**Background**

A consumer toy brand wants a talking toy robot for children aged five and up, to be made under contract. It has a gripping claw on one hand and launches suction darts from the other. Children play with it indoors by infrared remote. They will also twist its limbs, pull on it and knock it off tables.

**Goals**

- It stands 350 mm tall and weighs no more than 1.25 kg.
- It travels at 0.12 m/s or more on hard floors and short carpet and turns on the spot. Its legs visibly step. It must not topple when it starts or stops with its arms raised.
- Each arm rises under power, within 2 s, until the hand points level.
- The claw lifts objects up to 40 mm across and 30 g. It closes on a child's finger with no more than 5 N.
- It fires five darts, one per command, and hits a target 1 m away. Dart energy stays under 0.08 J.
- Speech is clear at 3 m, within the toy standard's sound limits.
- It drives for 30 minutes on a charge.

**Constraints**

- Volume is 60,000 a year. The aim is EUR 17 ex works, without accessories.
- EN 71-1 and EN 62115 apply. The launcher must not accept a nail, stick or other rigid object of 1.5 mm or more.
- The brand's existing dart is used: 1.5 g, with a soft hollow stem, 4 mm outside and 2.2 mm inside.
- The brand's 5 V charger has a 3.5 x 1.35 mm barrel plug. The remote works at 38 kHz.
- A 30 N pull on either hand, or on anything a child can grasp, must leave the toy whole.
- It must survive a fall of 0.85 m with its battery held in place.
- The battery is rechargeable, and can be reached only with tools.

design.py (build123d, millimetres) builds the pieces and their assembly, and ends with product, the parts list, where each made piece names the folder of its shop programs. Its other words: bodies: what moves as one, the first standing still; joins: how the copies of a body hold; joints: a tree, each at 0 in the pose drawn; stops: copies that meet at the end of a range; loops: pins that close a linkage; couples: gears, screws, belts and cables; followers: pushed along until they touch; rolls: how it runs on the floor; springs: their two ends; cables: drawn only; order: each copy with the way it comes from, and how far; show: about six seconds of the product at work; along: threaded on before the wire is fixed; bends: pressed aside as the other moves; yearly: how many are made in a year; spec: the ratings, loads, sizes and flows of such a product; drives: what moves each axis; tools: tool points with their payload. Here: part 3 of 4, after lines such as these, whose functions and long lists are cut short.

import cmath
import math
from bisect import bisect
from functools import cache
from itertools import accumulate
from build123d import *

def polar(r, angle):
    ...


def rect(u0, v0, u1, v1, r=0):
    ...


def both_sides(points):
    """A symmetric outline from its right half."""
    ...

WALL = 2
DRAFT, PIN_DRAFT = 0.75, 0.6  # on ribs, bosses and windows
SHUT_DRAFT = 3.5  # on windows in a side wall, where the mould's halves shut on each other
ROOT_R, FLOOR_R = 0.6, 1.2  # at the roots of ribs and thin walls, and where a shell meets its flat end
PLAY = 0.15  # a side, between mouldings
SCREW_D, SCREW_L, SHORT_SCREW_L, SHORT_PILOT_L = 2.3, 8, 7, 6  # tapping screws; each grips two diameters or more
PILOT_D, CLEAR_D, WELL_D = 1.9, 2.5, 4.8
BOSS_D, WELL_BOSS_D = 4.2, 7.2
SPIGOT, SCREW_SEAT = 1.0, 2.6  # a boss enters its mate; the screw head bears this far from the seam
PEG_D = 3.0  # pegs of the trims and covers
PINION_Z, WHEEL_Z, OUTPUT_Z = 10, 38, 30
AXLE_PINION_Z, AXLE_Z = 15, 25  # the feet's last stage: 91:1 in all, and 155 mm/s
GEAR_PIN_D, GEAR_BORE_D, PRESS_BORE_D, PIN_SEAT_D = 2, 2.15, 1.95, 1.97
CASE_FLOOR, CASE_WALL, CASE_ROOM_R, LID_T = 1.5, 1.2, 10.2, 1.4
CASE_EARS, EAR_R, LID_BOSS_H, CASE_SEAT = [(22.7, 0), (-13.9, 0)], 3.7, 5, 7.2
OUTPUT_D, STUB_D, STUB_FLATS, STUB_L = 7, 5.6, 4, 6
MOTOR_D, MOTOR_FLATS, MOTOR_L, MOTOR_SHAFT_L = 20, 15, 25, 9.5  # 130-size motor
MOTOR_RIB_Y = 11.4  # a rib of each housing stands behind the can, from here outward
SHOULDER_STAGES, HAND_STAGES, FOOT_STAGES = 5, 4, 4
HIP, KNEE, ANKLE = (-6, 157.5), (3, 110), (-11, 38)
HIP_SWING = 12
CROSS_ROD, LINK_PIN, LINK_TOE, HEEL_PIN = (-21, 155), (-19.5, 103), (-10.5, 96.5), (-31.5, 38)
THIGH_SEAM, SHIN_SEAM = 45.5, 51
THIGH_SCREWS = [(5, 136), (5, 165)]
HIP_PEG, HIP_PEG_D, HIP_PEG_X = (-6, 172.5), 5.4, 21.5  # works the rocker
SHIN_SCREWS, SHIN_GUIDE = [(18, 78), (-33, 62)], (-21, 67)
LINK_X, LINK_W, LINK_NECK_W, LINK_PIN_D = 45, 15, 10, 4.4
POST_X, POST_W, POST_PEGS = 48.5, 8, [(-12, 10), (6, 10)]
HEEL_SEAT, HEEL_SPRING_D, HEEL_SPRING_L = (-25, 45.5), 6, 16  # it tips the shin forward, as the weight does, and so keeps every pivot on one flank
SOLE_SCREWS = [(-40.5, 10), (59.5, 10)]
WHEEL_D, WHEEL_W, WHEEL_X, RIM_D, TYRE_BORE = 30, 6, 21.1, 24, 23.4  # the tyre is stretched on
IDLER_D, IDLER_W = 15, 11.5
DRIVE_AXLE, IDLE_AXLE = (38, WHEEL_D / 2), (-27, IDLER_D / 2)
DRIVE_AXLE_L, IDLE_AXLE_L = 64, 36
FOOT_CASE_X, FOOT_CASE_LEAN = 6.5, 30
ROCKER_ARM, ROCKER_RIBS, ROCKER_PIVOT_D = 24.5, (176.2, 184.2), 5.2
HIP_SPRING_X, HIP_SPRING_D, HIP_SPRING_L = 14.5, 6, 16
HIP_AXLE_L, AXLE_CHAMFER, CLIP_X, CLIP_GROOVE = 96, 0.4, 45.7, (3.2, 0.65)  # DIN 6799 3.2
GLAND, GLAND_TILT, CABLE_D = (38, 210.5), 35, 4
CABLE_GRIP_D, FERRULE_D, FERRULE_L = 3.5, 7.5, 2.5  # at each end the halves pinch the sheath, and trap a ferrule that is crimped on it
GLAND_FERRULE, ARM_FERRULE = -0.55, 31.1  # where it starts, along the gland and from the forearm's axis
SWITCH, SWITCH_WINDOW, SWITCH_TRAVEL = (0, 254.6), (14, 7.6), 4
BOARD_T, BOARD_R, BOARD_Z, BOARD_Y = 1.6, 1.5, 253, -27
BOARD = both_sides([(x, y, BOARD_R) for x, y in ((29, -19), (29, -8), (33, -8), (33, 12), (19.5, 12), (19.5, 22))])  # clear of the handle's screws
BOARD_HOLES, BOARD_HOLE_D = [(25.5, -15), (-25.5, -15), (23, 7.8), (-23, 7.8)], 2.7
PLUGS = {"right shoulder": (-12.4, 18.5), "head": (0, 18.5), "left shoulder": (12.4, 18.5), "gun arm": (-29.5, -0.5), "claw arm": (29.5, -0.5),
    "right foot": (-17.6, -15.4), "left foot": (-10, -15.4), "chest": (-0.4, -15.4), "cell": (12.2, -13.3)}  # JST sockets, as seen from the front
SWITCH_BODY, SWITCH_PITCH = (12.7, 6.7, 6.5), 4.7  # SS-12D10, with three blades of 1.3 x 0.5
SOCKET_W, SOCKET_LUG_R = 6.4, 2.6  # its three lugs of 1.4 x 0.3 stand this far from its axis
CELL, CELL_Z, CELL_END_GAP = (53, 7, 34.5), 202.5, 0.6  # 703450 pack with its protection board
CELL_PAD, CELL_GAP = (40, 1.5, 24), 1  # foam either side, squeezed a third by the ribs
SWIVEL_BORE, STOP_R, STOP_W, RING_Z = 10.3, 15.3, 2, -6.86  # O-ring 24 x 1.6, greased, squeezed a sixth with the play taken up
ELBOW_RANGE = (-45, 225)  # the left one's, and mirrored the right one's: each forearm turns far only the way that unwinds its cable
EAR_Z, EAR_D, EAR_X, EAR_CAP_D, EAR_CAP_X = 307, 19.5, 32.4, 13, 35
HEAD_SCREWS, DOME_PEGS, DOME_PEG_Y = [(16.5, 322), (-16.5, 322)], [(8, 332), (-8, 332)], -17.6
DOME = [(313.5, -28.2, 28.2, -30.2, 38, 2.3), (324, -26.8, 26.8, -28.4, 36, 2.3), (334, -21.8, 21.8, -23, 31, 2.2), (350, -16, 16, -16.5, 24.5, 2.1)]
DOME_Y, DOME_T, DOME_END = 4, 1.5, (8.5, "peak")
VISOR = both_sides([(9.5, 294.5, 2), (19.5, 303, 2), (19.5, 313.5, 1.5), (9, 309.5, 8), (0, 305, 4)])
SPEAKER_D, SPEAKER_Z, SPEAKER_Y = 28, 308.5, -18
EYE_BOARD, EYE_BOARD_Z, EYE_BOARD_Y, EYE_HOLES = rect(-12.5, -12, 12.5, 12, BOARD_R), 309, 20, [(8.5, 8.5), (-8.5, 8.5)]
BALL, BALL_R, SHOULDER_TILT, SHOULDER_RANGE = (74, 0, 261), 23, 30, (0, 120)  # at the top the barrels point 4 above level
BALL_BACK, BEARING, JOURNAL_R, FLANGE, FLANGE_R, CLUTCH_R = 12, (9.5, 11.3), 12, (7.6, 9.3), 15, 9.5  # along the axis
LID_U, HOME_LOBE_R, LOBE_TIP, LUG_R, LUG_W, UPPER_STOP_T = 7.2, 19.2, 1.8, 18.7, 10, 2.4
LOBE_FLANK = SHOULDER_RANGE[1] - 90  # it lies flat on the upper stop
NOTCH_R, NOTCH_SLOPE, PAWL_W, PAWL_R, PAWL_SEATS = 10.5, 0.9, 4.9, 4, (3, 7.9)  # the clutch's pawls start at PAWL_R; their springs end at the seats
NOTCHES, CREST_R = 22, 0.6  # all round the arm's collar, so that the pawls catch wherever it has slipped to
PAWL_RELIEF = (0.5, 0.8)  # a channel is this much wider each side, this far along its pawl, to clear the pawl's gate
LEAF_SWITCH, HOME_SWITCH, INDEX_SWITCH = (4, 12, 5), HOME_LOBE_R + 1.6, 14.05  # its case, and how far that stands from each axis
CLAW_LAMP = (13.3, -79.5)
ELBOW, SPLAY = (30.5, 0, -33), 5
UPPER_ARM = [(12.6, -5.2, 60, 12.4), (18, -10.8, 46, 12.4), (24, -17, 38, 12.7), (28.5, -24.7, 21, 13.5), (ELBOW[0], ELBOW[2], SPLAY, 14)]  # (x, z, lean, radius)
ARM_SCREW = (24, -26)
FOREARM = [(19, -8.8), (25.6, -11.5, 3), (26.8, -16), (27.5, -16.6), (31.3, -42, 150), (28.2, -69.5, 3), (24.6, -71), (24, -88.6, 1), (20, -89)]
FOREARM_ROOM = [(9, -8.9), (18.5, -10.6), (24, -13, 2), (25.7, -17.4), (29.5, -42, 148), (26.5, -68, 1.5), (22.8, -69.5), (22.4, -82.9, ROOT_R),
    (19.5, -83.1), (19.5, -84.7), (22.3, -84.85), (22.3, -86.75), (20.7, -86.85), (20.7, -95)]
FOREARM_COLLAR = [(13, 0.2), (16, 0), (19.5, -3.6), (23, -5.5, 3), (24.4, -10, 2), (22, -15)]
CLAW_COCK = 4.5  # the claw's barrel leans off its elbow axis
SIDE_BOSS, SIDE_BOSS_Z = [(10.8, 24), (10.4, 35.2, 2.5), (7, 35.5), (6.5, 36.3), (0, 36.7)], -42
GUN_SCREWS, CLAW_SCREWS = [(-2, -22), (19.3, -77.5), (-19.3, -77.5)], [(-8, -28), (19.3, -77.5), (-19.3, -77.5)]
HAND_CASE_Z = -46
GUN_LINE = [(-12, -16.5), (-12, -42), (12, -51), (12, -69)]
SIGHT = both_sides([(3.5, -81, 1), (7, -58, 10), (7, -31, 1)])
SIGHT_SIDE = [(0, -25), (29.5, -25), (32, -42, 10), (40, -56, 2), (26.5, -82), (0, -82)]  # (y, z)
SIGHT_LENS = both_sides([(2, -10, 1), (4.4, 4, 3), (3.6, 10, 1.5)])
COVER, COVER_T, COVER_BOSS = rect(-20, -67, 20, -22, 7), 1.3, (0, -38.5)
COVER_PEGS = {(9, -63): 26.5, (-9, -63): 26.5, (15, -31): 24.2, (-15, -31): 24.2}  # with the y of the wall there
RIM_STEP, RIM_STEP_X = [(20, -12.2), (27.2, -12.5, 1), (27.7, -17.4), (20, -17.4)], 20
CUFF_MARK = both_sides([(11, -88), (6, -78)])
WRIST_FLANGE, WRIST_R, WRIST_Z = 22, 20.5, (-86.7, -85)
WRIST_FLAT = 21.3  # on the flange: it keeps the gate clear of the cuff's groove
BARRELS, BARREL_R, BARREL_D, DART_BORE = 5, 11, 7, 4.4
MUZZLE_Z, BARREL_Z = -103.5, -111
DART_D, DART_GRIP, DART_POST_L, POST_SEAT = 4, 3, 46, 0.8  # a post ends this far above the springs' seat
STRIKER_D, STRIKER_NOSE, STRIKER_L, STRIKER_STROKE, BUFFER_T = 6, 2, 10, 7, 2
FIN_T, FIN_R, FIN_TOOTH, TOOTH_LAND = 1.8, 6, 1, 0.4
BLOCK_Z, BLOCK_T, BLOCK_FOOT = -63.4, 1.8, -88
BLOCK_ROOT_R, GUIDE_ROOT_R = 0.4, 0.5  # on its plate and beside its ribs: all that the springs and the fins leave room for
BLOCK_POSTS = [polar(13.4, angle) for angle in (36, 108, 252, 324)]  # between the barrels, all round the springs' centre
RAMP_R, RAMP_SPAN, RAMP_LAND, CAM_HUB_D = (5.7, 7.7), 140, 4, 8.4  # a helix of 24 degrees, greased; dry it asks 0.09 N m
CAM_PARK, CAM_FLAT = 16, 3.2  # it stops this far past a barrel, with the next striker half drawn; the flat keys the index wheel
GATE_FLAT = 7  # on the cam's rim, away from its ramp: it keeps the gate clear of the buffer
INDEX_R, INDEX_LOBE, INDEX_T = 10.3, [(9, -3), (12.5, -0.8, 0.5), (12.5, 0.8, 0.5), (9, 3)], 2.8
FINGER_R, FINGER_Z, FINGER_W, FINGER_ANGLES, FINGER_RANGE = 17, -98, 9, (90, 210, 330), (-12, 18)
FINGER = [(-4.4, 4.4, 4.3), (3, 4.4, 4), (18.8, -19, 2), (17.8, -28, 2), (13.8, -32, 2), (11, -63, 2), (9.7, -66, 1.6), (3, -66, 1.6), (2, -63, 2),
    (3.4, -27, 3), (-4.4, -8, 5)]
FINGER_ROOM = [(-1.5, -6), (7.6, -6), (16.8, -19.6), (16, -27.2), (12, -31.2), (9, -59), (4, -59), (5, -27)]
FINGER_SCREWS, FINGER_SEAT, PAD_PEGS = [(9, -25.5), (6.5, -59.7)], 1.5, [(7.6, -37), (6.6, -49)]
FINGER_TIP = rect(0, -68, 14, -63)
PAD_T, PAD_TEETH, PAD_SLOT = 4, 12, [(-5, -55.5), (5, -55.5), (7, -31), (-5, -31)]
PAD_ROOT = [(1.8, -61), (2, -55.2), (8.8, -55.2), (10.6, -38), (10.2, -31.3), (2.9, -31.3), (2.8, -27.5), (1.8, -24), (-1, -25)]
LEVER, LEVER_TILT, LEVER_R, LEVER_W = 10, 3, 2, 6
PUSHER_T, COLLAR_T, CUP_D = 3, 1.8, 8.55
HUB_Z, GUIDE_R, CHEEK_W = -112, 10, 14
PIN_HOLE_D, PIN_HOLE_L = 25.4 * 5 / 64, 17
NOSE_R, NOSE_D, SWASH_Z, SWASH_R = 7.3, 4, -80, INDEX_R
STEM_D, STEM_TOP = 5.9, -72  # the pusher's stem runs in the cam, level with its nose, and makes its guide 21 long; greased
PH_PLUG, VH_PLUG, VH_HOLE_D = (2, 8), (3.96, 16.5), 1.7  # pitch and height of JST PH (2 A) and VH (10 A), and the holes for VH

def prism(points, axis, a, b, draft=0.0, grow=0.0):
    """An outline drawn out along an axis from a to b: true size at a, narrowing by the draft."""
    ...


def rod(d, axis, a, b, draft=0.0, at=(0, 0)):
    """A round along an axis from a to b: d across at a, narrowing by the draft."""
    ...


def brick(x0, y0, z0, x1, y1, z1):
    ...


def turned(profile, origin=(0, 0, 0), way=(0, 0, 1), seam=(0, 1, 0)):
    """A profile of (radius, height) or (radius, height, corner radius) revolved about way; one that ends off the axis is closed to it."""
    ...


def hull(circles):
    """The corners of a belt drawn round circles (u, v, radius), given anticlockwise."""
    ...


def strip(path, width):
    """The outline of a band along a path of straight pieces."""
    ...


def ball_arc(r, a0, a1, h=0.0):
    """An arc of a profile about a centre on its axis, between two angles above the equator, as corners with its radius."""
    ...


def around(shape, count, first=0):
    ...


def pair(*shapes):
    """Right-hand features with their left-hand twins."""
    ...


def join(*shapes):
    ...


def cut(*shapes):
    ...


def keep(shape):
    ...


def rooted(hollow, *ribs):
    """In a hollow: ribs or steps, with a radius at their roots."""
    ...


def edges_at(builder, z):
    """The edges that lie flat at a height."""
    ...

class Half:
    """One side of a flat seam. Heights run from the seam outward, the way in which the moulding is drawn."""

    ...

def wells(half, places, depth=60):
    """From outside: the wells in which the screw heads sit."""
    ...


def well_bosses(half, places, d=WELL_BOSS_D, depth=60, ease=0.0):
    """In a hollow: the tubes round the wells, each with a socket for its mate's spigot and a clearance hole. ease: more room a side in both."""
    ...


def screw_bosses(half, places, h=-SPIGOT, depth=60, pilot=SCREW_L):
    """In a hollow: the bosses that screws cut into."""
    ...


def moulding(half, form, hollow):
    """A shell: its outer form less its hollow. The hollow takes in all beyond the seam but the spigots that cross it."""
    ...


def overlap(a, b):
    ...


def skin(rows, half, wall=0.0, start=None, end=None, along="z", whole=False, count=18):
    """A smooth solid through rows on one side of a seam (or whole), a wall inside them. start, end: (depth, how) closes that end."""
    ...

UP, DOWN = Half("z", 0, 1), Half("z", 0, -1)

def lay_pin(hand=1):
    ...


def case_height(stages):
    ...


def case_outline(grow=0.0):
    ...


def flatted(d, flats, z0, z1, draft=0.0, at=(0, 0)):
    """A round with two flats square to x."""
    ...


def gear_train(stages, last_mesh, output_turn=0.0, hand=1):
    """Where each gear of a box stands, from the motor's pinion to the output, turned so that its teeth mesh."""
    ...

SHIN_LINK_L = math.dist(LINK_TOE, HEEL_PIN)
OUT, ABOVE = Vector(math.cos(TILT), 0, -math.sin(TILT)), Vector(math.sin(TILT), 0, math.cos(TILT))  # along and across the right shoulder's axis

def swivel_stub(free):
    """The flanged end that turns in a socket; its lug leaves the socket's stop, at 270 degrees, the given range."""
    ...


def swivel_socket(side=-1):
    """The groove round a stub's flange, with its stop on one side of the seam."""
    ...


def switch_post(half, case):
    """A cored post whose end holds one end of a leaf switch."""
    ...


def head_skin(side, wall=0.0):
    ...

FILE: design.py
def visor_parts():
    half = Half("y", 22, 1)
    with BuildPart() as form:
        join(head_skin(1, 0.3))
        keep(half.pad(VISOR, -2, 20, grow=0.07))
    with BuildPart() as hollow:
        join(head_skin(1, WALL))
        join(half.beyond())
    return half, form.part, hollow.part


@cache
def make_visor():
    return moulding(*visor_parts())


def dome_parts():
    half = Half("y", DOME_Y, -1)
    with BuildPart() as form:
        join(skin(DOME, half, end=DOME_END))
        cut(half.pocket(both_sides([(23, 314, 2), (25, 317.3, 1), (40, 317.3), (40, 300)])))
    with BuildPart() as hollow:
        join(skin(DOME, half, DOME_T, end=DOME_END))
        join(half.beyond())
        cut(*(half.push_peg(p, PEG_D + 0.25, DOME_Y - DOME_PEG_Y) for p in DOME_PEGS))
    return half, form.part, hollow.part


@cache
def make_dome():
    return moulding(*dome_parts())

@cache
def make_ear_cap():
    r, high = EAR_CAP_D / 2, EAR_CAP_X - EAR_X + 3.8
    with BuildPart() as cap:
        join(turned([(r + 1.3, 0), (r + 1.25, 2), (r, 2), (r - 0.1, high, 1.8)]))
        cut(turned([(r - 1.3, -1), (r - 1.5, high - 1.5, 0.8)]))
        cut(UP.pocket(rect(-5, r + 0.6, 5, r + 3), 0, 2))  # a flat on the flange takes the gate
    return cap.part


# ---------------------------------------------------------------- upper arm, about the ball's centre; the left arm takes the same two halves

ELBOW_PLACE = Location(ELBOW, (0, -SPLAY, 0))
ARM_AXIS = Plane((0, 0, 0), x_dir=-ABOVE, z_dir=OUT).location


def arm_tube(wall, seam):
    lean = lambda angle: Vector(math.sin(math.radians(angle)), 0, -math.cos(math.radians(angle)))
    rings = [(Vector(x, 0, z), lean(angle), r - wall) for x, z, angle, r in UPPER_ARM]
    rings.append((rings[-1][0] + rings[-1][1] * (1.5 - wall / 2), *rings[-1][1:]))
    return Solid.make_loft([Wire.make_circle(r, Plane(centre + OUT * wall * (not k), x_dir=seam, z_dir=way))
        for k, (centre, way, r) in enumerate(rings)])


def notch_ring():
    """The toothed bore in which the clutch's pawls sit; a slide forms it."""
    pitch = 360 / NOTCHES
    along, across = polar(1, pitch / 2)
    crest = NOTCH_R / (along + across * NOTCH_SLOPE)
    ring = [p for k in range(NOTCHES) for p in ((*polar(crest, k * pitch), CREST_R), polar(NOTCH_R, (k + 0.5) * pitch))]
    return ARM_AXIS * prism(ring, "z", BALL_BACK + 1.4, 4, -PIN_DRAFT)


def upper_arm_parts(side):
    half, seam = Half("y", 0, side), (0, -side, 0)
    rise = math.degrees(math.asin(BALL_BACK / BALL_R))
    root = FLANGE_R - 1
    lobe = both_sides([(LOBE_TIP, HOME_LOBE_R, 0.5), (LOBE_TIP + (HOME_LOBE_R - root) * math.tan(math.radians(LOBE_FLANK)), root)])
    lug = rect(-LUG_W / 2, -LUG_R, LUG_W / 2, -root)
    blade = half.pad(rect(-BALL_R, FLANGE[0] + 0.22, BALL_R, FLANGE[1] - 0.12), -1, LUG_W, PIN_DRAFT)
    with BuildPart() as form:
        join(turned([(0, FLANGE[0] - 0.6), (FLANGE_R, FLANGE[0] + 0.2), (FLANGE_R, FLANGE[1] - 0.1), (JOURNAL_R, FLANGE[1] + 0.1),
            (JOURNAL_R, BALL_BACK - 0.55), *ball_arc(BALL_R, rise, 90)], way=OUT, seam=seam))  # ball, journal and flange
        join(*(ARM_AXIS * overlap(prism(tooth, "z", *FLANGE).rotate(Axis.Z, 90), blade)
            for tooth in (lobe, lug)))  # lobe for the home switch and the upper stop, lug for the lower stop
        join(arm_tube(0, seam))
        join(ELBOW_PLACE * swivel_stub(ELBOW_RANGE))
        if side > 0:
            wells(half, [ARM_SCREW], 20)
    with BuildPart() as hollow:
        join(turned([(CLUTCH_R, 5), (CLUTCH_R, BALL_BACK + 1.2), *ball_arc(BALL_R - WALL, 41, 90)], way=OUT, seam=seam))
        join(notch_ring())
        join(arm_tube(WALL, seam))
        join(ELBOW_PLACE * turned([(SWIVEL_BORE, 2), (SWIVEL_BORE, -9)], seam=seam))
        join(half.beyond())
        if side > 0:
            well_bosses(half, [ARM_SCREW], depth=20)
        else:
            screw_bosses(half, [ARM_SCREW], depth=20)
    return half, form.part, hollow.part


@cache
def make_upper_arm_well_half():
    return moulding(*upper_arm_parts(1))


@cache
def make_upper_arm_boss_half():
    return moulding(*upper_arm_parts(-1))


def stub_socket(z0, z1):
    """The seat for a gearbox's stub, entered from z0."""
    return flatted(STUB_D + 0.01, STUB_FLATS + 0.01, z0, z1, PIN_DRAFT)


CLUTCH_DEEP = PAWL_W + 0.2
CLUTCH_W = CLUTCH_DEEP + 1.3


@cache
def make_clutch():
    # It carries two sprung, greased pawls, which climb out of the arm's notches at 0.3 N m; the gear lid closes their channels
    walls, back, side = Half("z", CLUTCH_DEEP, -1), Half("z", CLUTCH_DEEP, 1), PAWL_W / 2 + 0.08
    wide, end = side + PAWL_RELIEF[0], PAWL_R + PAWL_RELIEF[1]
    channel = [(PAWL_SEATS[0] + 0.03, wide), (end, wide), (end + PAWL_RELIEF[0], side), (12, side)]
    with BuildPart() as clutch:
        for half, high in ((walls, CLUTCH_DEEP), (back, CLUTCH_W - CLUTCH_DEEP)):
            join(overlap(half.pin((0, 0), 2 * CLUTCH_R - 0.5, 0, high, PIN_DRAFT),
                half.pad(rect(-12, -wide - WALL, 12, wide + WALL), 0, high, PIN_DRAFT)))
        cut(*around(walls.pocket([*channel, *((x, -y) for x, y in reversed(channel))], 0, CLUTCH_W, PIN_DRAFT), 2))
        cut(stub_socket(0, CLUTCH_W))
    return clutch.part


@cache
def make_clutch_pawl():
    # Its z is the radius from the shoulder's axis
    w, tip = PAWL_W / 2, NOTCH_R - 0.02
    with BuildPart() as pawl:
        join(UP.pad(rect(-w, -w, w, w, 0.4), PAWL_R, tip, PIN_DRAFT))
        keep(prism(both_sides([(4, 2), (4, tip - 4 * NOTCH_SLOPE), (0, tip, 0.6)]), "y", -4, 4))
        cut(rod(3.2, "z", PAWL_R, PAWL_SEATS[1], PIN_DRAFT))
    return pawl.part


# ---------------------------------------------------------------- forearms, hanging from the elbow; +x is the side of the cable

HAND_CASE = Location((0, 0, HAND_CASE_Z), (180, 0, 0))
HAND_LID_Z = HAND_CASE_Z - case_height(HAND_STAGES) - LID_T
STUB_Z = HAND_LID_Z - 0.2
INDEX_Z = STUB_Z - 1.3 - LEAF_SWITCH[2]


def barrel(grow, seam):
    """The forearm's barrel grown by a thickness, for what lies on it."""
    return turned([(p[0] + grow, *p[1:]) for p in FOREARM], seam=seam)


def forearm_parts(side, claw):
    half, seam = Half("y", 0, side), (0, -side, 0)
    socket = Location((0, 0, 0), (0, -CLAW_COCK * claw, 0))
    bosses = lambda profile: pair(turned(profile, (0, 0, SIDE_BOSS_Z), (1, 0, 0), seam))
    screws, welled = (CLAW_SCREWS, side > 0) if claw else (GUN_SCREWS, side < 0)
    clip = [(20, -5.5), (25.6, -6.5, 1), (28.6, -14, 1), (28.6, -18), (20, -18)]
    sight = side > 0 and not claw
    with BuildPart() as form:
        join(barrel(0, seam))
        join(socket * turned(FOREARM_COLLAR, seam=seam))
        join(overlap(turned(clip, seam=seam), half.pad(rect(-3, -17, 3, -5))),
            *pair(overlap(turned(clip, seam=seam), half.pad(rect(21, -17, 35, -5), -1, 3.5))))  # clips on the collar
        join(*pair(overlap(turned(RIM_STEP, seam=seam), half.pad(rect(RIM_STEP_X, -20, 35, -10), -1, 30))))  # the barrel's rim steps up at the sides
        join(*bosses(SIDE_BOSS))
        if claw:
            join(overlap(barrel(0.7, seam), half.pad(CUFF_MARK, 10)))
            cut(*(half.bore(p, PEG_D, 20) for p in COVER_PEGS))
        elif sight:
            join(overlap(half.pad(SIGHT, 15, 45, 2, 0.5), prism(SIGHT_SIDE, "x", -12, 12)), half.pad(rect(-6, -33, 6, -19, 1), 20, 30.5, 3))
            join(half.pad([(-16, -42, 1), (-8, -45.5, 4), (8, -45.5, 4), (16, -42, 1), (8, -38.5, 4), (-8, -38.5, 4)], 22, 30.8, 4))
        else:
            cut(half.pocket(strip(GUN_LINE, 1), 15).cut(barrel(-0.5, seam)))
        if welled:
            wells(half, screws)
    with BuildPart() as cradle:
        join(*(half.pocket(rect(-9, z, 19, z + 1.2), 7, 40, PIN_DRAFT) for z in (HAND_CASE_Z - 3, HAND_LID_Z + 2.5)))
        join(half.pocket(rect(11, HAND_LID_Z - 1.8, 12.2, HAND_CASE_Z - 2.4), 12, 40, PIN_DRAFT),
            half.pocket(rect(-3.2, HAND_CASE_Z - 2.4, -2, HAND_CASE_Z + 2), 8, 40, PIN_DRAFT))
        cut(HAND_CASE * prism(case_outline(0.25), "z", -0.1, case_height(HAND_STAGES) + LID_T + 0.1))
    with BuildPart() as hollow:
        join(turned(FOREARM_ROOM, seam=seam))
        cut(socket * rod(70, "z", -9.2, 0))
        join(socket * swivel_socket(-1 if claw else 1), socket * turned([(0, -8.75), (22, -9.3, ROOT_R), (22.9, -16.3)], seam=seam))
        join(*bosses([(8.9, 22), (8.6, 33.2, 1), (0, 34.1)]))
        cut(half.pocket(rect(ARM_FERRULE - 1.4, SIDE_BOSS_Z - 11, ARM_FERRULE - 0.1, SIDE_BOSS_Z + 11), 0.05, 20, PIN_DRAFT))  # rib behind the cable's ferrule
        join(turned([(CABLE_D / 2 + PLAY, 28), (CABLE_D / 2 + PLAY, 32), (CABLE_GRIP_D / 2, 32.5), (CABLE_GRIP_D / 2, 40)], (0, 0, SIDE_BOSS_Z),
            (1, 0, 0), seam))
        if sight:
            join(overlap(half.pad(SIGHT, 14, 45, 2, -1.3), prism(SIGHT_SIDE, "x", -12, 12, grow=-WALL)))
        rooted(hollow, cradle.part)  # ribs that hold the gearbox
        cut(switch_post(half, rect(-INDEX_SWITCH - LEAF_SWITCH[0], INDEX_Z, -INDEX_SWITCH, INDEX_Z + LEAF_SWITCH[2])))
        if claw:
            x, z = CLAW_LAMP
            cut(half.pocket(rect(x - 2.5, z - 2.4, x + 5, z - 1.05), 0.05, 40, PIN_DRAFT).cut(rod(3, "z", z, z - 4, 0, (x, 0))))  # lamp's shelf
        if side > 0:
            cut(half.pocket(rect(-1.5, WRIST_Z[0] - 0.5, 1.5, WRIST_Z[1] + 0.5), WRIST_R + 0.25, 25))  # key against turning
            cut(half.pocket(rect(9.8, HAND_CASE_Z + MOTOR_L + PLAY, 11, 0.8 * claw - 8.6), MOTOR_RIB_Y, 40, PIN_DRAFT))  # rib behind the motor
        join(half.beyond())
        (well_bosses if welled else screw_bosses)(half, screws)
    return half, form.part, hollow.part


@cache
def make_gun_arm_front():
    return moulding(*forearm_parts(1, False))


@cache
def make_gun_arm_rear():
    return moulding(*forearm_parts(-1, False))


@cache
def make_claw_arm_front():
    return moulding(*forearm_parts(-1, True))


@cache
def make_claw_arm_rear():
    return moulding(*forearm_parts(1, True))


@cache
def make_sight_lens():
    with BuildPart() as glass:
        join(UP.pad(SIGHT_LENS, 0, 1.8, 20))
    return glass.part


COVER_TOP = 35


def cover_parts():
    half, seam = Half("y", 12, 1), (0, -1, 0)
    top = COVER_TOP - half.at
    with BuildPart() as form:
        join(barrel(COVER_T + 0.1, seam))
        keep(half.pad(COVER, -2, 30))
        join(half.round(COVER_BOSS, [(12.4, 10), (12, top - 2.5, 1.5), (8, top - 2), (7.6, top, 1), (5.15, top), (5.05, top - 1.6)]))
    with BuildPart() as hollow:
        join(barrel(0.1, seam))
        join(half.round(COVER_BOSS, [(10.8, 9), (10.5, top - 3.8), (0, top - 3)]))
        join(half.beyond())
        cut(*(half.push_peg(p, PEG_D + 0.15, y - half.at) for p, y in COVER_PEGS.items()))
    return half, form.part, hollow.part


@cache
def make_forearm_cover():
    return moulding(*cover_parts())


@cache
def make_forearm_lens():
    with BuildPart() as glass:
        join(turned([(5, 0), *ball_arc(7, 45, 90, -3.6)]))
        join(*around(prism(rect(1.8, -0.5, 4.4, 0.5), "z", 1, 3, 5), 6))
        keep(turned([(5.1, 0), *ball_arc(7.3, 45, 90, -3.6)]))
    return glass.part


def wrist_flange(gaps):
    """The rim that the cuff holds, with gaps (angle, width) for its key."""
    with BuildPart() as flange:
        join(rod(2 * WRIST_FLANGE, "z", WRIST_Z[1] + 1, WRIST_Z[0], 1))
        cut(*(brick(WRIST_R - 2, -w / 2, -90, 30, w / 2, -80).rotate(Axis.Z, angle) for angle, w in gaps))
        cut(WRIST.pocket(rect(WRIST_FLAT, -10, 30, 10), -2, 5))
    return flange.part


# ---------------------------------------------------------------- launcher

BARREL_PLACES = [polar(BARREL_R, 360 * k / BARRELS) for k in range(BARRELS)]
WRIST = Half("z", WRIST_Z[1], -1)
MUZZLE_FLOOR = MUZZLE_Z + WALL
STRIKER_REST, SPRING_SEAT = MUZZLE_FLOOR + BUFFER_T + STRIKER_NOSE, BLOCK_Z - BLOCK_T
RAMP_FOOT, RAMP_BASE, RAMP_TOP = MUZZLE_FLOOR + 0.5, STRIKER_REST - FIN_TOOTH - 1, STRIKER_REST - FIN_TOOTH + STRIKER_STROKE


def ramp_height(angle):
    """The ramp's face, so many degrees ahead of its step."""
    return RAMP_TOP - (RAMP_TOP - RAMP_BASE) * (angle - RAMP_LAND) / (RAMP_SPAN - RAMP_LAND)


TOOTH_ANGLE = math.degrees(math.asin((FIN_T / 2 - TOOTH_LAND) / RAMP_R[1]))
HALF_DRAWN = round(ramp_height(360 / BARRELS - CAM_PARK + TOOTH_ANGLE) + FIN_TOOTH - STRIKER_REST, 2)


def muzzle_parts():
    with BuildPart() as form:
        join(turned([(WRIST_R, WRIST_Z[1] + 1), (WRIST_R - 0.4, MUZZLE_Z + 6.5, 9), (17, MUZZLE_Z + 1.5), (16, MUZZLE_Z + 1.5), (15.8, MUZZLE_Z)]))
        join(wrist_flange([(90, 3.3)]))
        join(*(rod(BARREL_D + 0.2, "z", MUZZLE_Z + 1, BARREL_Z, 1, p) for p in BARREL_PLACES))
    with BuildPart() as hollow:
        join(turned([(WRIST_R - WALL, WRIST_Z[1] + 2), (WRIST_R - WALL - 0.4, MUZZLE_Z + 7, 7.5), (16, MUZZLE_Z + 3.2), (14.6, MUZZLE_FLOOR)]))
        join(WRIST.beyond())
        cut(turned([(2.7, RAMP_FOOT + 4), (3.05, RAMP_FOOT + 3.5), (3.1, RAMP_FOOT), (4.3, RAMP_FOOT), (4.45, MUZZLE_Z)]))  # the cam's pivot
        join(rod(3.8, "z", RAMP_FOOT + 5, MUZZLE_FLOOR, DRAFT))
        join(*(rod(DART_BORE, "z", MUZZLE_FLOOR + 0.5, BARREL_Z - 1, PIN_DRAFT, p) for p in BARREL_PLACES))
        screw_bosses(WRIST, BLOCK_POSTS, WRIST.at - BLOCK_FOOT - SPIGOT, 20)
    return WRIST, form.part, hollow.part


@cache
def make_muzzle():
    return moulding(*muzzle_parts())


def block_wells():
    return [rod(WELL_D, "z", BLOCK_FOOT + SCREW_SEAT, BLOCK_Z, -PIN_DRAFT, p) for p in BLOCK_POSTS]


@cache
def make_striker_block():
    # It holds the darts' posts, seats the springs, and guides the strikers' fins just above the ramp
    half, legs, sleeve = Half("z", SPRING_SEAT, -1), SPRING_SEAT - BLOCK_FOOT, SPRING_SEAT - RAMP_TOP - 0.5
    posts, springs = [(*p, 4.4) for p in BLOCK_POSTS], [(*p, 3.2) for p in BARREL_PLACES[2:4]]
    socket = [(BOSS_D / 2 + 0.4, legs + 0.05), (BOSS_D / 2 + 0.08, legs - 0.3), (BOSS_D / 2 + 0.07, legs - SPIGOT), (CLEAR_D / 2, legs - SPIGOT),
        (CLEAR_D / 2 - 0.03, legs - SCREW_SEAT - 0.5)]
    with BuildPart() as guide:
        join(half.pin((0, 0), 2 * FIN_R - 0.6, 0, sleeve, PIN_DRAFT))
        ribs = [half.pad(rect(4.2, y, RAMP_R[1] - 0.1, y + 1.7), 0, sleeve, PIN_DRAFT) for y in (0.75, -2.45)]
        join(*(copy for rib in ribs for copy in around(rib, BARRELS)))  # a rib either side of each fin
        fillet(guide.edges(Select.NEW).filter_by(lambda edge: edge.length > sleeve / 2), GUIDE_ROOT_R)
    with BuildPart() as block:
        join(prism(hull([*posts[:2], *springs, *posts[2:]]), "z", BLOCK_Z, SPRING_SEAT, 2))
        join(standing := Compound([guide.part.clean(), *(half.pin(p, WELL_BOSS_D + 0.6, 0, legs, PIN_DRAFT) for p in BLOCK_POSTS)]))
        fillet(edges_at(block, SPRING_SEAT).filter_by(lambda edge: standing.distance_to(edge @ 0.5) < 0.01), BLOCK_ROOT_R)
        join(*(half.pin(p, 4, 0, 4, 2) for p in BARREL_PLACES))
        cut(half.bore((0, 0), CAM_HUB_D - 0.1, -BLOCK_T, sleeve, PIN_DRAFT))
        cut(*block_wells(), *(half.round(p, socket) for p in BLOCK_POSTS))
        cut(*(half.pin(p, GEAR_PIN_D + 0.02, 4, -POST_SEAT, PIN_DRAFT) for p in BARREL_PLACES))  # blind seats that tighten on the posts' knurls
    return block.part


def dart_cup():
    """It pinches a dart's stem by 0.05 to 0.1."""
    r, mouth = DART_D / 2, -STRIKER_NOSE
    return turned([(r + 0.2, mouth), (r - 0.02, mouth + 0.3), (r - 0.05, mouth + DART_GRIP)])


@cache
def make_striker():
    # It slides on its post. Its origin is the underside of its fin
    inner, w = FIN_R - BARREL_R, FIN_T / 2
    with BuildPart() as striker:
        join(UP.pin((0, 0), STRIKER_D, 0, STRIKER_L, PIN_DRAFT), DOWN.pin((0, 0), STRIKER_D, 0, STRIKER_NOSE, PIN_DRAFT))
        join(UP.pin((0, 0), 4, STRIKER_L, STRIKER_L + 3, 2))  # spring's spigot
        join(UP.pad(rect(inner, -w, -2, w), 0, STRIKER_L, PIN_DRAFT))
        join(prism([(-w, 0), (w - TOOTH_LAND, -FIN_TOOTH), (w - 0.02, -FIN_TOOTH), (w, 0)], "x", inner, -2.5))  # tooth that rides the ramp
        cut(dart_cup(), rod(GEAR_PIN_D + 0.1, "z", 0, STRIKER_L + 3, -PIN_DRAFT))
    return striker.part


@cache
def make_striker_buffer():
    # The strikers land on it; the muzzle's posts locate it
    with BuildPart() as buffer:
        join(UP.pin((0, 0), 28.8, 0, 1.2, 2), *(UP.pin(p, STRIKER_D + 0.5, 0, BUFFER_T, 1) for p in BARREL_PLACES))
        cut(UP.bore((0, 0), 2 * RAMP_R[1] + 0.4, 0, BUFFER_T, 2), *(UP.bore(p, DART_BORE, 0, BUFFER_T) for p in BARREL_PLACES))
        cut(*(UP.bore(p, BOSS_D + 0.45, 0, BUFFER_T) for p in BLOCK_POSTS))
    return buffer.part


def cam_bore():
    return rod(6.35, "z", RAMP_FOOT, STUB_Z - STUB_L, PIN_DRAFT)


CAM_TOP = STUB_Z - 0.1


def cam_hub(tight=0.0):
    """The launcher cam's hub, with the flat at its top."""
    flat = prism(rect(CAM_FLAT - tight / 2, -6, 6, 6), "z", CAM_TOP - INDEX_T, CAM_TOP + 1, -PIN_DRAFT)
    return rod(CAM_HUB_D + 0.4 - tight, "z", RAMP_FOOT, CAM_TOP, PIN_DRAFT).cut(flat)


@cache
def make_launcher_cam():
    # Its ramp draws each striker back over two barrels' pitch, and the step on +x lets it go
    (inner, outer), low = RAMP_R, RAMP_BASE - 0.8
    section = lambda angle: Wire.make_polygon([(r, y, z) for r, y, z in ((inner - 1, -0.12, low), (outer + 1, -0.12, low),
        (outer + 1, 0, ramp_height(angle)), (inner - 1, 0, ramp_height(angle)))]).rotate(Axis.Z, angle)
    with BuildPart() as cam:
        join(Solid.make_loft([section(angle) for angle in range(0, RAMP_SPAN + 11, 10)]))
        keep(rod(2 * outer, "z", RAMP_FOOT, RAMP_TOP, PIN_DRAFT))
        cut(rod(2 * inner - 0.2, "z", RAMP_FOOT, RAMP_TOP + 1, -PIN_DRAFT))
        join(rod(2 * outer + 0.2, "z", RAMP_FOOT, RAMP_BASE, PIN_DRAFT))
        cut(prism(rect(-6, -10, 6, -GATE_FLAT), "z", RAMP_FOOT, RAMP_BASE, -PIN_DRAFT))
        join(cam_hub())
        cut(cam_bore(), stub_socket(STUB_Z, STUB_Z - STUB_L - 1))
    return cam.part


@cache
def make_index_wheel():
    # One lobe a barrel: the switch opens as a striker is let go, and the driver brakes
    half = Half("z", CAM_TOP - INDEX_T, 1)
    with BuildPart() as wheel:
        join(half.pin((0, 0), 2 * INDEX_R, 0, INDEX_T), *around(half.pad(INDEX_LOBE, 0, INDEX_T), BARRELS, 180))
        cut(cam_hub(0.06))
    return wheel.part


# ---------------------------------------------------------------- claw

LEVER_END = polar(LEVER, 180 - LEVER_TILT)
PUSHER_Z = FINGER_Z + LEVER_END[1]  # the middle of the groove that holds the levers
SWASH_RISE = LEVER * math.sin(math.radians((FINGER_RANGE[1] - FINGER_RANGE[0]) / 2))
SWASH_TURN = round(math.degrees(math.acos(LEVER_END[1] / SWASH_RISE)))  # from shut
NOSE_ANGLE = 30


def claw_hub_parts():
    slot, first = FINGER_W / 2 + 0.2, FINGER_ANGLES[0]
    with BuildPart() as form:
        join(turned([(WRIST_R - 0.1, WRIST_Z[1] + 1), (WRIST_R - 0.3, -88, 5), (14.3, -105, 8), (8, HUB_Z, 6), (0, HUB_Z)]))
        join(*around(overlap(turned([(WRIST_R + 0.05, WRIST_Z[1] + 1), (WRIST_R - 0.2, FINGER_Z - 5.5, 4), (8, FINGER_Z - 7)]),
            WRIST.pad(rect(9, -CHEEK_W / 2, 25, CHEEK_W / 2), -1, 20)), 3, first))
        join(wrist_flange([(90, 3.3)]))
        mouth = WRIST.at - FINGER_Z - 5.7
        blade = WRIST.pocket(rect(GUIDE_R, -slot, 30, slot), mouth, 30).cut(WRIST.pad(rect(0, -10, GUIDE_R + 1.9, 10), mouth - 1, 31, SHUT_DRAFT))
        cut(*around(blade, 3, first))  # finger slots
    with BuildPart() as hollow:
        join(turned([(WRIST_R - WALL - 0.1, WRIST_Z[1] + 2), (WRIST_R - WALL - 0.3, -87.7, 3), (12.4, -104, 6), (7.1, HUB_Z + WALL, 4),
            (0, HUB_Z + WALL)]))
        cut(*(s for y in (slot, -CHEEK_W / 2) for s in around(WRIST.pocket(rect(9, y, 25, y + CHEEK_W / 2 - slot), 0.3, 30, PIN_DRAFT), 3, first)))
        cut(WRIST.bore((0, 0), 8.4, WRIST.at - (PUSHER_Z - LEVER_END[1] - SWASH_RISE - LEVER_R - 2.1), 30))
        join(rod(6, "z", -100, HUB_Z + WALL, DRAFT))  # spring's pocket
        join(WRIST.beyond())
    return WRIST, form.part, hollow.part


@cache
def make_claw_hub():
    with BuildPart() as hub:
        join(moulding(*claw_hub_parts()))
        cut(*around(rod(PIN_HOLE_D, "y", -PIN_HOLE_L / 2, PIN_HOLE_L / 2, 0, (FINGER_R, FINGER_Z)), 3, FINGER_ANGLES[0]))
    return hub.part


def finger_parts(side):
    half, high = Half("y", 0, side), FINGER_W / 2
    with BuildPart() as form:
        join(half.pad(FINGER, -1, high - 1.3, 1), half.pad(FINGER, high - 1.3, high, 35, -0.1))
        x, z = LEVER_END
        join(half.pad([(0, -3), (0, 3), (x, z + 1), (x, z - 1)], -1, LEVER_W / 2), half.pin(LEVER_END, 2 * LEVER_R, -1, LEVER_W / 2))  # lever
        join(half.pin(FINGER_SCREWS[0], 7.4, 3, high + 0.5, 10))
        cut(half.bore((0, 0), GEAR_BORE_D, -0.05), half.pocket(FINGER_TIP, high - 1.6, 10))  # pivot, and the step at the tip
        if side > 0:
            cut(*(half.bore(p, 3.5, FINGER_SEAT) for p in FINGER_SCREWS))
    with BuildPart() as hollow:
        join(half.pad(FINGER_ROOM, -2, high - 1.8, 1))
        join(half.pad(PAD_SLOT, -3, PAD_T / 2 + 0.05))
        join(half.beyond())
        cut(*(half.bore(p, 5.6, 0, 10) for p in FINGER_SCREWS))
        if side > 0:
            join(*(half.pin(p, 1.9, -1, FINGER_SEAT + 0.7) for p in FINGER_SCREWS))
        else:
            join(*(half.pin(p, 1.4, -1, 3.75) for p in FINGER_SCREWS))
            cut(*(half.bore(p, 2, -PAD_T / 2, 10) for p in PAD_PEGS))
    return half, form.part, hollow.part


@cache
def make_finger_well_half():
    return moulding(*finger_parts(1))


@cache
def make_finger_boss_half():
    return moulding(*finger_parts(-1))


@cache
def make_finger_pad():
    half = Half("y", -PAD_T / 2, 1)
    edge = lambda t: (-3.9 - 2.2 * math.sin(math.pi * t * 0.9) + 3.5 * t**3, -29.5 - 30 * t)
    saw = [(x + 1.1 * (k % 2), z) for k in range(2 * PAD_TEETH + 1) for x, z in [edge(k / 2 / PAD_TEETH)]]
    with BuildPart() as pad:
        join(half.pad(saw + PAD_ROOT, 0, PAD_T))
        cut(*(half.bore(p, 2.1, 0, PAD_T) for p in PAD_PEGS))
    return pad.part


@cache
def make_claw_pusher():
    # Its origin is the middle of the groove between it and its collar
    under, notch = LEVER_R + 0.1, LEVER_W / 2 + 0.25
    with BuildPart() as pusher:
        join(UP.pin((0, 0), 2 * GUIDE_R - 0.3, under, under + PUSHER_T, 1), UP.pin((0, 0), CUP_D + 2.6, under + PUSHER_T, under + PUSHER_T + 1.2, 1))
        join(*around(UP.pad(rect(5, 0.1 - FINGER_W / 2, 11.5, FINGER_W / 2 - 0.1), under, under + PUSHER_T), 3, FINGER_ANGLES[0]))
        tip = SWASH_Z + LEVER_END[1] - PUSHER_Z - NOSE_D / 2 * math.hypot(1, SWASH_RISE / NOSE_R)
        join(turned([(NOSE_D / 2 + 0.45, under + 1), *ball_arc(NOSE_D / 2, 0, 90, tip)], (*polar(NOSE_R, NOSE_ANGLE), 0)))  # nose that rides the swash plate
        top = STEM_TOP - PUSHER_Z
        join(turned([(STEM_D / 2, under + PUSHER_T + 1), (STEM_D / 2 - 0.2, top - 0.5), (STEM_D / 2 - 0.7, top)]))
        cut(rod(3.4, "z", under, top - 1.3, PIN_DRAFT))
        cut(rod(CUP_D - 0.25, "z", under, under + PUSHER_T - 0.1, PIN_DRAFT))  # 0.16 tight on the drafted cup, which bears on its floor
        cut(*around(UP.pocket(rect(8.7, -notch, 13, notch), under - 1, under + PUSHER_T + 1), 3, FINGER_ANGLES[0]))
    return pusher.part


@cache
def make_pusher_collar():
    # The claw's spring sits in its cup and so holds it in the pusher
    r, top = GUIDE_R - 0.15, COLLAR_T + 2 * LEVER_R + 0.1 + PUSHER_T
    with BuildPart() as collar:
        join(turned([(r, 0), (r - 0.02, COLLAR_T - 0.6), (r - 1.4, COLLAR_T)]))
        join(rod(CUP_D, "z", COLLAR_T, top, PIN_DRAFT))
        cut(rod(6.2, "z", 0, top - 1.1, PIN_DRAFT))
    return collar.part


@cache
def make_claw_cam():
    # A swash plate, highest on +x
    swash = lambda lift: prism([(x, SWASH_Z + lift + x * SWASH_RISE / NOSE_R) for x in (-15, 15)] + [(15, -100), (-15, -100)], "y", -15, 15)
    top = CAM_TOP
    with BuildPart() as inside:
        join(rod(2 * SWASH_R - 3, "z", top, -90, PIN_DRAFT))
        cut(swash(2), rod(CAM_HUB_D, "z", top, -90, -PIN_DRAFT))
        join(stub_socket(STUB_Z, STUB_Z - STUB_L - 1), rod(STEM_D - 0.27, "z", STUB_Z - STUB_L - 1, -90, -PIN_DRAFT))  # seat for the stub, bore for the stem
    with BuildPart() as cam:
        join(rod(2 * SWASH_R, "z", top, -90, PIN_DRAFT))
        join(DOWN.pad(INDEX_LOBE, -top, 3 - top).rotate(Axis.Z, 180 - NOSE_ANGLE))  # lobe for the index switch
        cut(swash(0), inside.part)
    return cam.part


# ---------------------------------------------------------------- boards, springs and bought parts


def bare_board(corners, holes):
    with BuildPart() as board:
        join(prism(corners, "z", 0, BOARD_T))
        with Locations(*holes):
            Hole(BOARD_HOLE_D / 2)
    return board.part


@cache
def make_main_board():
    with BuildPart() as board:
        join(bare_board(BOARD, BOARD_HOLES))
        with Locations(PLUGS["cell"]), GridLocations(VH_PLUG[0], 0, 3, 1):
            Hole(VH_HOLE_D / 2)
    return board.part


@cache
def make_eye_board():
    return bare_board(EYE_BOARD, EYE_HOLES)


def coil(outer, wire, length):
    with BuildPart() as spring:
        with BuildSketch():
            Circle(outer / 2)
            Circle(outer / 2 - wire, mode=Mode.SUBTRACT)
        extrude(amount=length)
    return spring.part

# Springs as (outer diameter, wire, fitted length)
HIP_SPRING = (HIP_SPRING_D, 0.8, HIP_SPRING_L)
HEEL_SPRING = (HEEL_SPRING_D, 0.7, HEEL_SPRING_L)
STRIKER_SPRING = (5.2, 0.5, round(SPRING_SEAT - STRIKER_REST - STRIKER_L, 1))
DRAWN_SPRING = (*STRIKER_SPRING[:2], round(STRIKER_SPRING[2] - HALF_DRAWN, 2))  # the same spring, behind the striker that is half drawn
STRIKER_COILS, STRIKER_FREE_L = 15, 31.3  # 3.7 N at rest and 6.5 N drawn: 0.036 J, of which a dart of 1.5 g takes 0.02
CLAW_SPRING = (5.6, 0.6, round(PUSHER_Z + LEVER_R + PUSHER_T - 1.1 - HUB_Z - WALL, 2))
CLUTCH_SPRING = (3, 0.4, round(PAWL_SEATS[1] - PAWL_SEATS[0] - 0.03, 2))


@cache
def make_hip_spring():
    return coil(*HIP_SPRING)


@cache
def make_striker_spring():
    return coil(*STRIKER_SPRING)


@cache
def make_drawn_striker_spring():
    return coil(*DRAWN_SPRING)


@cache
def make_heel_spring():
    return coil(*HEEL_SPRING)


@cache
def make_claw_spring():
    return coil(*CLAW_SPRING)


@cache
def make_clutch_spring():
    return coil(*CLUTCH_SPRING)


def tapping_screw(d, length):
    r, high = 0.95 * d, 0.83 * d
    with BuildPart() as screw:
        join(turned([(0.1 * d, -length), (d / 2, 0.8 * d - length), (d / 2, 0), (r, 0), (r, 0.48 * d), (0.63 * d, high)]))
        cut(*around(brick(-0.5 * d, -0.1 * d, 0.4 * d, 0.5 * d, 0.1 * d, high), 4)[:2])
    return screw.part


@cache
def make_screw():
    return tapping_screw(SCREW_D, SCREW_L)


@cache
def make_short_screw():
    return tapping_screw(SCREW_D, SHORT_SCREW_L)


@cache
def make_finger_screw():
    return tapping_screw(1.7, 5)


def dowel(length):
    with BuildPart() as pin:
        Cylinder(GEAR_PIN_D / 2, length, align=(Align.CENTER, Align.CENTER, Align.MIN))
        chamfer(pin.edges().filter_by(GeomType.CIRCLE), 0.2)
    return pin.part


@cache
def make_long_pin():
    return dowel(16)


@cache
def make_pin():
    return dowel(14)


@cache
def make_finger_pin():
    return dowel(CHEEK_W)


@cache
def make_dart_post():
    return dowel(DART_POST_L)


@cache
def make_idle_axle():
    return dowel(IDLE_AXLE_L)


@cache
def make_e_clip():
    with BuildPart() as clip:
        with BuildSketch():
            Circle(3.5)
            Circle(CLIP_GROOVE[0] / 2, mode=Mode.SUBTRACT)
            with Locations((3, 0)):
                Rectangle(6, 2.7, mode=Mode.SUBTRACT)
        extrude(amount=0.6)
    return clip.part


@cache
def make_friction_ring():
    with BuildPart() as ring:
        Torus(12.8, 0.8)
    return ring.part


@cache
def make_cable_ferrule():
    with BuildPart() as ferrule:
        Cylinder(FERRULE_D / 2, FERRULE_L, align=(Align.CENTER, Align.CENTER, Align.MIN))
        Hole(CABLE_GRIP_D / 2)
    return ferrule.part


@cache
def make_leaf_switch():
    deep, long, wide = LEAF_SWITCH
    with BuildPart() as switch:
        join(brick(0, -long / 2, 0, deep, long / 2, wide))
        cut(make_switch_leaf())
    return switch.part


@cache
def make_switch_leaf():
    wide = LEAF_SWITCH[2]
    with BuildPart() as leaf:
        join(prism(strip([(2.5, 4.6), (-0.25, 4.6), (-2.36, 0), (-1.4, -3.5)], 0.1), "z", wide - 1.5, wide - 0.1))
    return leaf.part


@cache
def make_cell():
    with BuildPart() as cell:
        Box(*CELL)
        fillet(cell.edges().filter_by(Axis.X), 1.5)
    return cell.part


@cache
def make_cell_pad():
    with BuildPart() as pad:
        Box(*CELL_PAD)
    return pad.part


@cache
def make_speaker():
    with BuildPart() as speaker:
        join(turned([(0, 1.6), (SPEAKER_D / 2 - 1.5, 0), (SPEAKER_D / 2, 0), (SPEAKER_D / 2, 2.2), (8, 3.2), (7, 3.2), (7, 6)]))
    return speaker.part


@cache
def make_lamp():
    with BuildPart() as lamp:
        join(turned([(1.9, 0), (1.9, 1), (1.5, 1), *ball_arc(1.5, 0, 90, 3.66)]), brick(-1.5, -0.25, -4, 1.5, 0.25, 0))
    return lamp.part


@cache
def make_charge_lamp():
    with BuildPart() as lamp:
        join(turned([(2, 0), (2, 7), (1.5, 7), *ball_arc(1.5, 0, 90, 11)]))
    return lamp.part


@cache
def make_receiver():
    with BuildPart() as receiver:
        join(brick(-3, -4, -3, 3, 3, 0), turned([(2.05, 0), *ball_arc(2.05, 0, 90, 1)]))
    return receiver.part


@cache
def make_charging_socket():
    """For a 3.5 x 1.35 barrel plug."""
    with BuildPart() as socket:
        join(brick(-SOCKET_W / 2, -SOCKET_W / 2, 0, SOCKET_W / 2, SOCKET_W / 2, 9), rod(5.2, "z", 9, 11))
        cut(rod(3.8, "z", 2.5, 11).cut(rod(1.3, "z", 2, 9.5)))
    return socket.part


@cache
def make_switch_case():
    with BuildPart() as case:
        Box(*SWITCH_BODY, align=(Align.CENTER, Align.CENTER, Align.MIN))
        cut(brick(-SWITCH_TRAVEL / 2 - 2, -1.55, 2, SWITCH_TRAVEL / 2 + 2, 1.55, 5.5),
            brick(-SWITCH_TRAVEL / 2 - 1.5, -1.05, 5, SWITCH_TRAVEL / 2 + 1.5, 1.05, 7))
    return case.part


@cache
def make_switch_stem():
    with BuildPart() as stem:
        join(brick(-2, -1.5, 2.05, 2, 1.5, 5.45), brick(-1, -1, 5, 1, 1, 10.3))
    return stem.part


# ---------------------------------------------------------------- layout: where each copy stands, what it moves with, and how it goes in

X, Y, Z = Vector(1, 0, 0), Vector(0, 1, 0), Vector(0, 0, 1)
PLACES, BODIES, MOTORS, SWITCHES = {}, {"torso": []}, {}, {}
JOINTS, COUPLES, LOOPS, FOLLOWERS, STOPS, JOINS, SPRINGS, BENDS, DRIVES, WHEELS = ([] for _ in range(10))
ROCKER_RATIO = round((HIP_PEG[1] - HIP[1]) / ROCKER_ARM, 2)
MOTOR_RPM, MOTOR_RATED, MESH_YIELD = 9000, 0.001, 0.88  # 130 motor on 3.7 V under load, N m
MOTOR_AMPS, MOTOR_PEAK = 0.67, 0.0017  # the drivers' current limit and the torque there


def copy(piece, body, at=Location()):
    PLACES.setdefault(piece, []).append(at)
    BODIES.setdefault(body, []).append(name := f"{piece}-{len(PLACES[piece])}")
    return name


def facing(point, way, across=None):
    return Plane(point, x_dir=across, z_dir=way).location


def point_in(frame, *point):
    return (frame * Location(Vector(*point))).position


def way_in(frame, way):
    return point_in(frame, way) - frame.position


def listed(vector):
    return [round(v, 4) for v in vector]


def put(names, way=None, travel=60, **more):
    names = [names] if isinstance(names, str) else list(names)
    return {"put": names, **({"from": listed(way), "travel": travel} if way else {}), **more}


def group(name, steps, way=None, travel=80, **more):
    return [{"group": name, "steps": steps}, put("@" + name, way, travel, **more)]


def hinge(name, on, moves, at, axis, **more):
    JOINTS.append({"name": name, "type": "hinge", "on": on, "moves": moves, "at": listed(at), "axis": listed(axis), **more})


def joined(how, base, *others):
    JOINS.extend([other, base, how] for other in others)


def screws(body, half, places, frame=Location(), piece="Screw", seat=SCREW_SEAT):
    """The step that drives screws into the wells of a half."""
    return put([copy(piece, body, frame * facing(half.point(p, seat), half.way)) for p in places], way_in(frame, half.way), 45)


def gearbox(joint, frame, stages, case_piece, host, driven, turn=0.0, sense=1, hand=1, axle=None):
    """A motor and its train, built up in its case. sense: the joint's axis against the box's z. Gives the case, the output gear and the steps."""
    out, height, lay = way_in(frame, Z), case_height(stages), lay_pin(hand)
    driver, output = (AXLE_PINION_Z, AXLE_Z) if axle else (PINION_Z, OUTPUT_Z)
    places, motor_at = gear_train(stages, (driver, output), turn, hand), frame * Location(lay_pin(-hand))
    MOTORS[joint] = motor_at
    case, motor, shaft = copy(case_piece, host, frame), copy("Motor", host, motor_at), copy("Motor shaft", joint + " motor", motor_at)
    pin_piece = "Long pin" if stages == SHOULDER_STAGES else "Pin"
    pins = [copy(pin_piece, host, frame * Location(p)) for p in ([lay] if axle else [lay, (0, 0)])]
    kinds = ["Motor pinion", *["Fine gear"] * (stages - 2), *(("Foot gear", "Axle gear") if axle else ("Coarse gear", "Output gear"))]
    if stages == SHOULDER_STAGES:
        kinds[-3] = "Steel gear"
    bodies = [joint + " motor", *(f"{joint} gear {k}" for k in range(1, stages)), driven]
    gears = [copy(kind, body, frame * at) for kind, body, at in zip(kinds, bodies, places)]
    for k in range(stages - 1, -1, -1):
        last = k == stages - 1
        hinge(bodies[k], host, bodies[k], (frame * places[k]).position, out)
        COUPLES.append({"follows": bodies[k], "drive": joint if last else bodies[k + 1],
            "ratio": -sense * output / driver if last else -WHEEL_Z / PINION_Z, "between": gears[k : k + 2]})
    lid = copy("Gear lid", host, frame * Location((0, 0, height)))
    joined("press", case, motor, *pins)
    joined("press", shaft, gears[0])
    ratio = (WHEEL_Z / PINION_Z) ** (stages - 1) * output / driver
    gain = ratio * MESH_YIELD**stages
    DRIVES.append({"joint": joint, "by": [motor, shaft], "rated": round(MOTOR_RATED * gain, 3), "peak": round(MOTOR_PEAK * gain, 2),
        "speed": round(6 * MOTOR_RPM / ratio)})
    steps = [put(case), *group(joint + " motor", [put([motor, shaft]), put(gears[0], out, 15)], -out, 20),
        put(pins + ([axle] if axle else []), out, 70), *(put(gear, out, 50) for gear in gears[1:]), put(lid, out, 50)]
    steps.append(screws(host, Half("z", height, -1), CASE_EARS, frame, "Short screw", CASE_SEAT))
    return case, gears[-1], steps


def leaf_switch(joint, body, at, *cams):
    SWITCHES[joint] = at
    case, leaf = copy("Leaf switch", body, at), copy("Switch leaf", body, at)
    BENDS.extend([leaf, cam] for cam in cams)
    return [case, leaf]


def leg_turns(hip):
    """How far the joints of a leg's two four-bars turn when its hip does."""
    top, knee, ankle, bar, pin, toe, heel = (complex(*p) for p in (HIP, KNEE, ANKLE, CROSS_ROD, LINK_PIN, LINK_TOE, HEEL_PIN))

    def swing(crank, base, length):
        bend = math.acos((abs(crank) ** 2 + abs(base) ** 2 - length**2) / (2 * abs(crank * base)))
        return min((cmath.rect(abs(crank), cmath.phase(base) + way * bend) / crank for way in (1, -1)), key=lambda turn: abs(turn - 1))

    thigh = cmath.rect(1, math.radians(hip))
    knee_at = top + (knee - top) * thigh
    shin = swing(pin - knee, bar - knee_at, abs(pin - bar))
    link = (knee_at + (pin - knee) * shin - bar) / (pin - bar)
    ankle_at, toe_at = knee_at + (ankle - knee) * shin, bar + (toe - bar) * link
    foot = swing(heel - ankle, toe_at - ankle_at, SHIN_LINK_L)
    stay = (ankle_at + (heel - ankle) * foot - toe_at) / (heel - toe)
    return [math.degrees(cmath.phase(turn)) for turn in (shin / thigh, foot / shin, link, stay / link)]


KNEE_RANGE, ANKLE_RANGE, LINK_RANGE, STAY_RANGE = ([round(min(ends) - 0.02, 2), round(max(ends) + 0.02, 2)]
    for ends in zip(leg_turns(HIP_SWING), leg_turns(-HIP_SWING)))


def leg(side):
    """One leg from the sole up, then the steps that hang it on the hip."""
    hand, out = ("right", "left")[side < 0], X * side
    thigh, shin, foot, link, stay, wheel = (f"{hand} {part}" for part in ("thigh", "shin", "foot", "rear link", "shin link", "wheels"))
    at = lambda x, place: Vector(side * x, *place)
    shell = lambda name, body: copy(f"{hand.title()} {name}", body)
    outer, inner = Half("x", side * THIGH_SEAM, side), Half("x", side * SHIN_SEAM, -side)
    thigh_inner, thigh_outer, plate = (shell("thigh " + name, thigh) for name in ("inner", "outer", "plate"))
    shin_inner, shin_outer, sole_inner, sole_outer = shell("shin inner", shin), shell("shin outer", shin), shell("sole inner",
        foot), shell("sole outer", foot)
    uppers = [copy("Foot upper right", foot, Location((SHIN_SEAM * (side - 1), 0, 0))),
        copy("Foot upper left", foot, Location((SHIN_SEAM * (side + 1), 0, 0)))][::side]
    post, rear_link = copy("Ankle post", foot, Location((side * POST_X, 0, 0))), copy("Rear link", link, Location((side * LINK_X, 0, 0)))
    toe, heel = (at(LINK_X + LINK_W / 2 + 0.25, p) for p in (LINK_TOE, HEEL_PIN))
    shin_link = copy("Shin link", stay, facing((toe + heel) / 2, out, toe - heel))
    hinge(f"{hand} hip", "torso", thigh, at(THIGH_SEAM, HIP), X, range=[-HIP_SWING, HIP_SWING], holds_by=[f"Hip spring-{1 + (side < 0)}", "Rocker-1"])
    STOPS.extend({"joint": f"{hand} hip", "at": end, "between": [thigh_inner, half]}
        for end, half in ((HIP_SWING, "Pelvis rear-1"), (-HIP_SWING, "Pelvis front-1")))
    hinge(f"{hand} knee", thigh, shin, at(THIGH_SEAM, KNEE), X, range=KNEE_RANGE)
    hinge(f"{hand} ankle", shin, foot, at(POST_X, ANKLE), X, range=ANKLE_RANGE)
    hinge(link, "torso", link, at(LINK_X, CROSS_ROD), X, range=LINK_RANGE)
    hinge(stay, link, stay, toe, X, range=STAY_RANGE)
    hinge(wheel, foot, wheel, at(SHIN_SEAM, DRIVE_AXLE), X)
    LOOPS.append({"between": [link, shin], "at": listed(at(LINK_X, LINK_PIN)), "axis": listed(X)})
    LOOPS.append({"between": [stay, foot], "at": listed(heel), "axis": listed(X)})
    if side > 0:
        COUPLES.append({"follows": "rocker", "drive": "right hip", "ratio": -ROCKER_RATIO, "between": ["Rocker-1", thigh_inner]})
    else:
        COUPLES.append({"follows": "left hip", "drive": "rocker", "ratio": round(1 / ROCKER_RATIO, 4), "between": [thigh_inner, "Rocker-1"]})

    axle = copy("Drive axle", wheel, facing(at(SHIN_SEAM, DRIVE_AXLE), X))
    frame = facing(at(SHIN_SEAM + FOOT_CASE_X, DRIVE_AXLE), out, Vector(0, *polar(1, 180 - FOOT_CASE_LEAN)))
    case, axle_gear, drive = gearbox(wheel, frame, FOOT_STAGES, f"{hand.title()} foot gear case", foot, wheel, sense=side, hand=side, axle=axle)
    joined("press", axle, axle_gear)
    idle_axle = copy("Idle axle", foot, facing(at(SHIN_SEAM - IDLE_AXLE_L / 2, IDLE_AXLE), out))
    idlers = []
    for way in (1, -1):
        hub_at = facing(at(SHIN_SEAM + way * WHEEL_X, DRIVE_AXLE), out * way)
        hub, tyre = copy("Wheel", wheel, hub_at), copy("Tyre", wheel, hub_at)
        joined("press", hub, axle, tyre)
        drive += [put(hub, out * way, 20), put(tyre, out * way, 20)]
        idler, idler_at = f"{hand} {('outer', 'inner')[way < 0]} idler", at(SHIN_SEAM + way * (IDLER_W + 0.05), IDLE_AXLE)
        hinge(idler, foot, idler, idler_at, X)
        roller = copy("Idle wheel", idler, facing(idler_at, -out * way))
        idlers.append(put(roller, -out, 45))
        WHEELS.append([idler, roller])
    WHEELS.append([wheel, tyre])

    outer_foot = [put(sole_outer), put(uppers[0], -out, 45), *group(f"{hand} foot drive", drive, -out), put(idle_axle, -out, 45), *idlers]
    seat = at(POST_X, HEEL_SEAT)
    spring = copy("Heel spring", foot, facing(seat, Z))
    SPRINGS.append({"copy": spring, "from": [foot, listed(seat)], "to": [shin, listed(seat + Z * HEEL_SPRING_L)]})
    joined("press", sole_outer, post)
    joined("glue", sole_outer, uppers[0])
    joined("glue", sole_inner, uppers[1])
    lower = [put(shin_inner), *group(f"{hand} ankle post", [put(post), put(spring, Z, 10)], out, 20), put(rear_link, out, 25),
        put(shin_link, out, 15), put(shin_outer, out, 30), screws(shin, inner, [ANKLE, *SHIN_SCREWS])]
    lower += [*group(f"{hand} outer foot", outer_foot, out, 90), put(uppers[1], -out, 45), put(sole_inner, -out, 50),
        screws(foot, inner, SOLE_SCREWS)]
    clip = copy("E-clip", "torso", facing(at(CLIP_X + 0.025, HIP), out, -Y))
    joined("press", thigh_outer, plate)  # it prises off, for the screws under it
    steps = [put(thigh_inner, out, 40), put(clip, path=[listed(Y * 5.5), listed(out * 20)]), *group(f"{hand} lower leg", lower, out, 30),
        put(thigh_outer, out, 30)]
    return steps + [screws(thigh, outer, [KNEE, *THIGH_SCREWS]), put(plate, out, 20)]
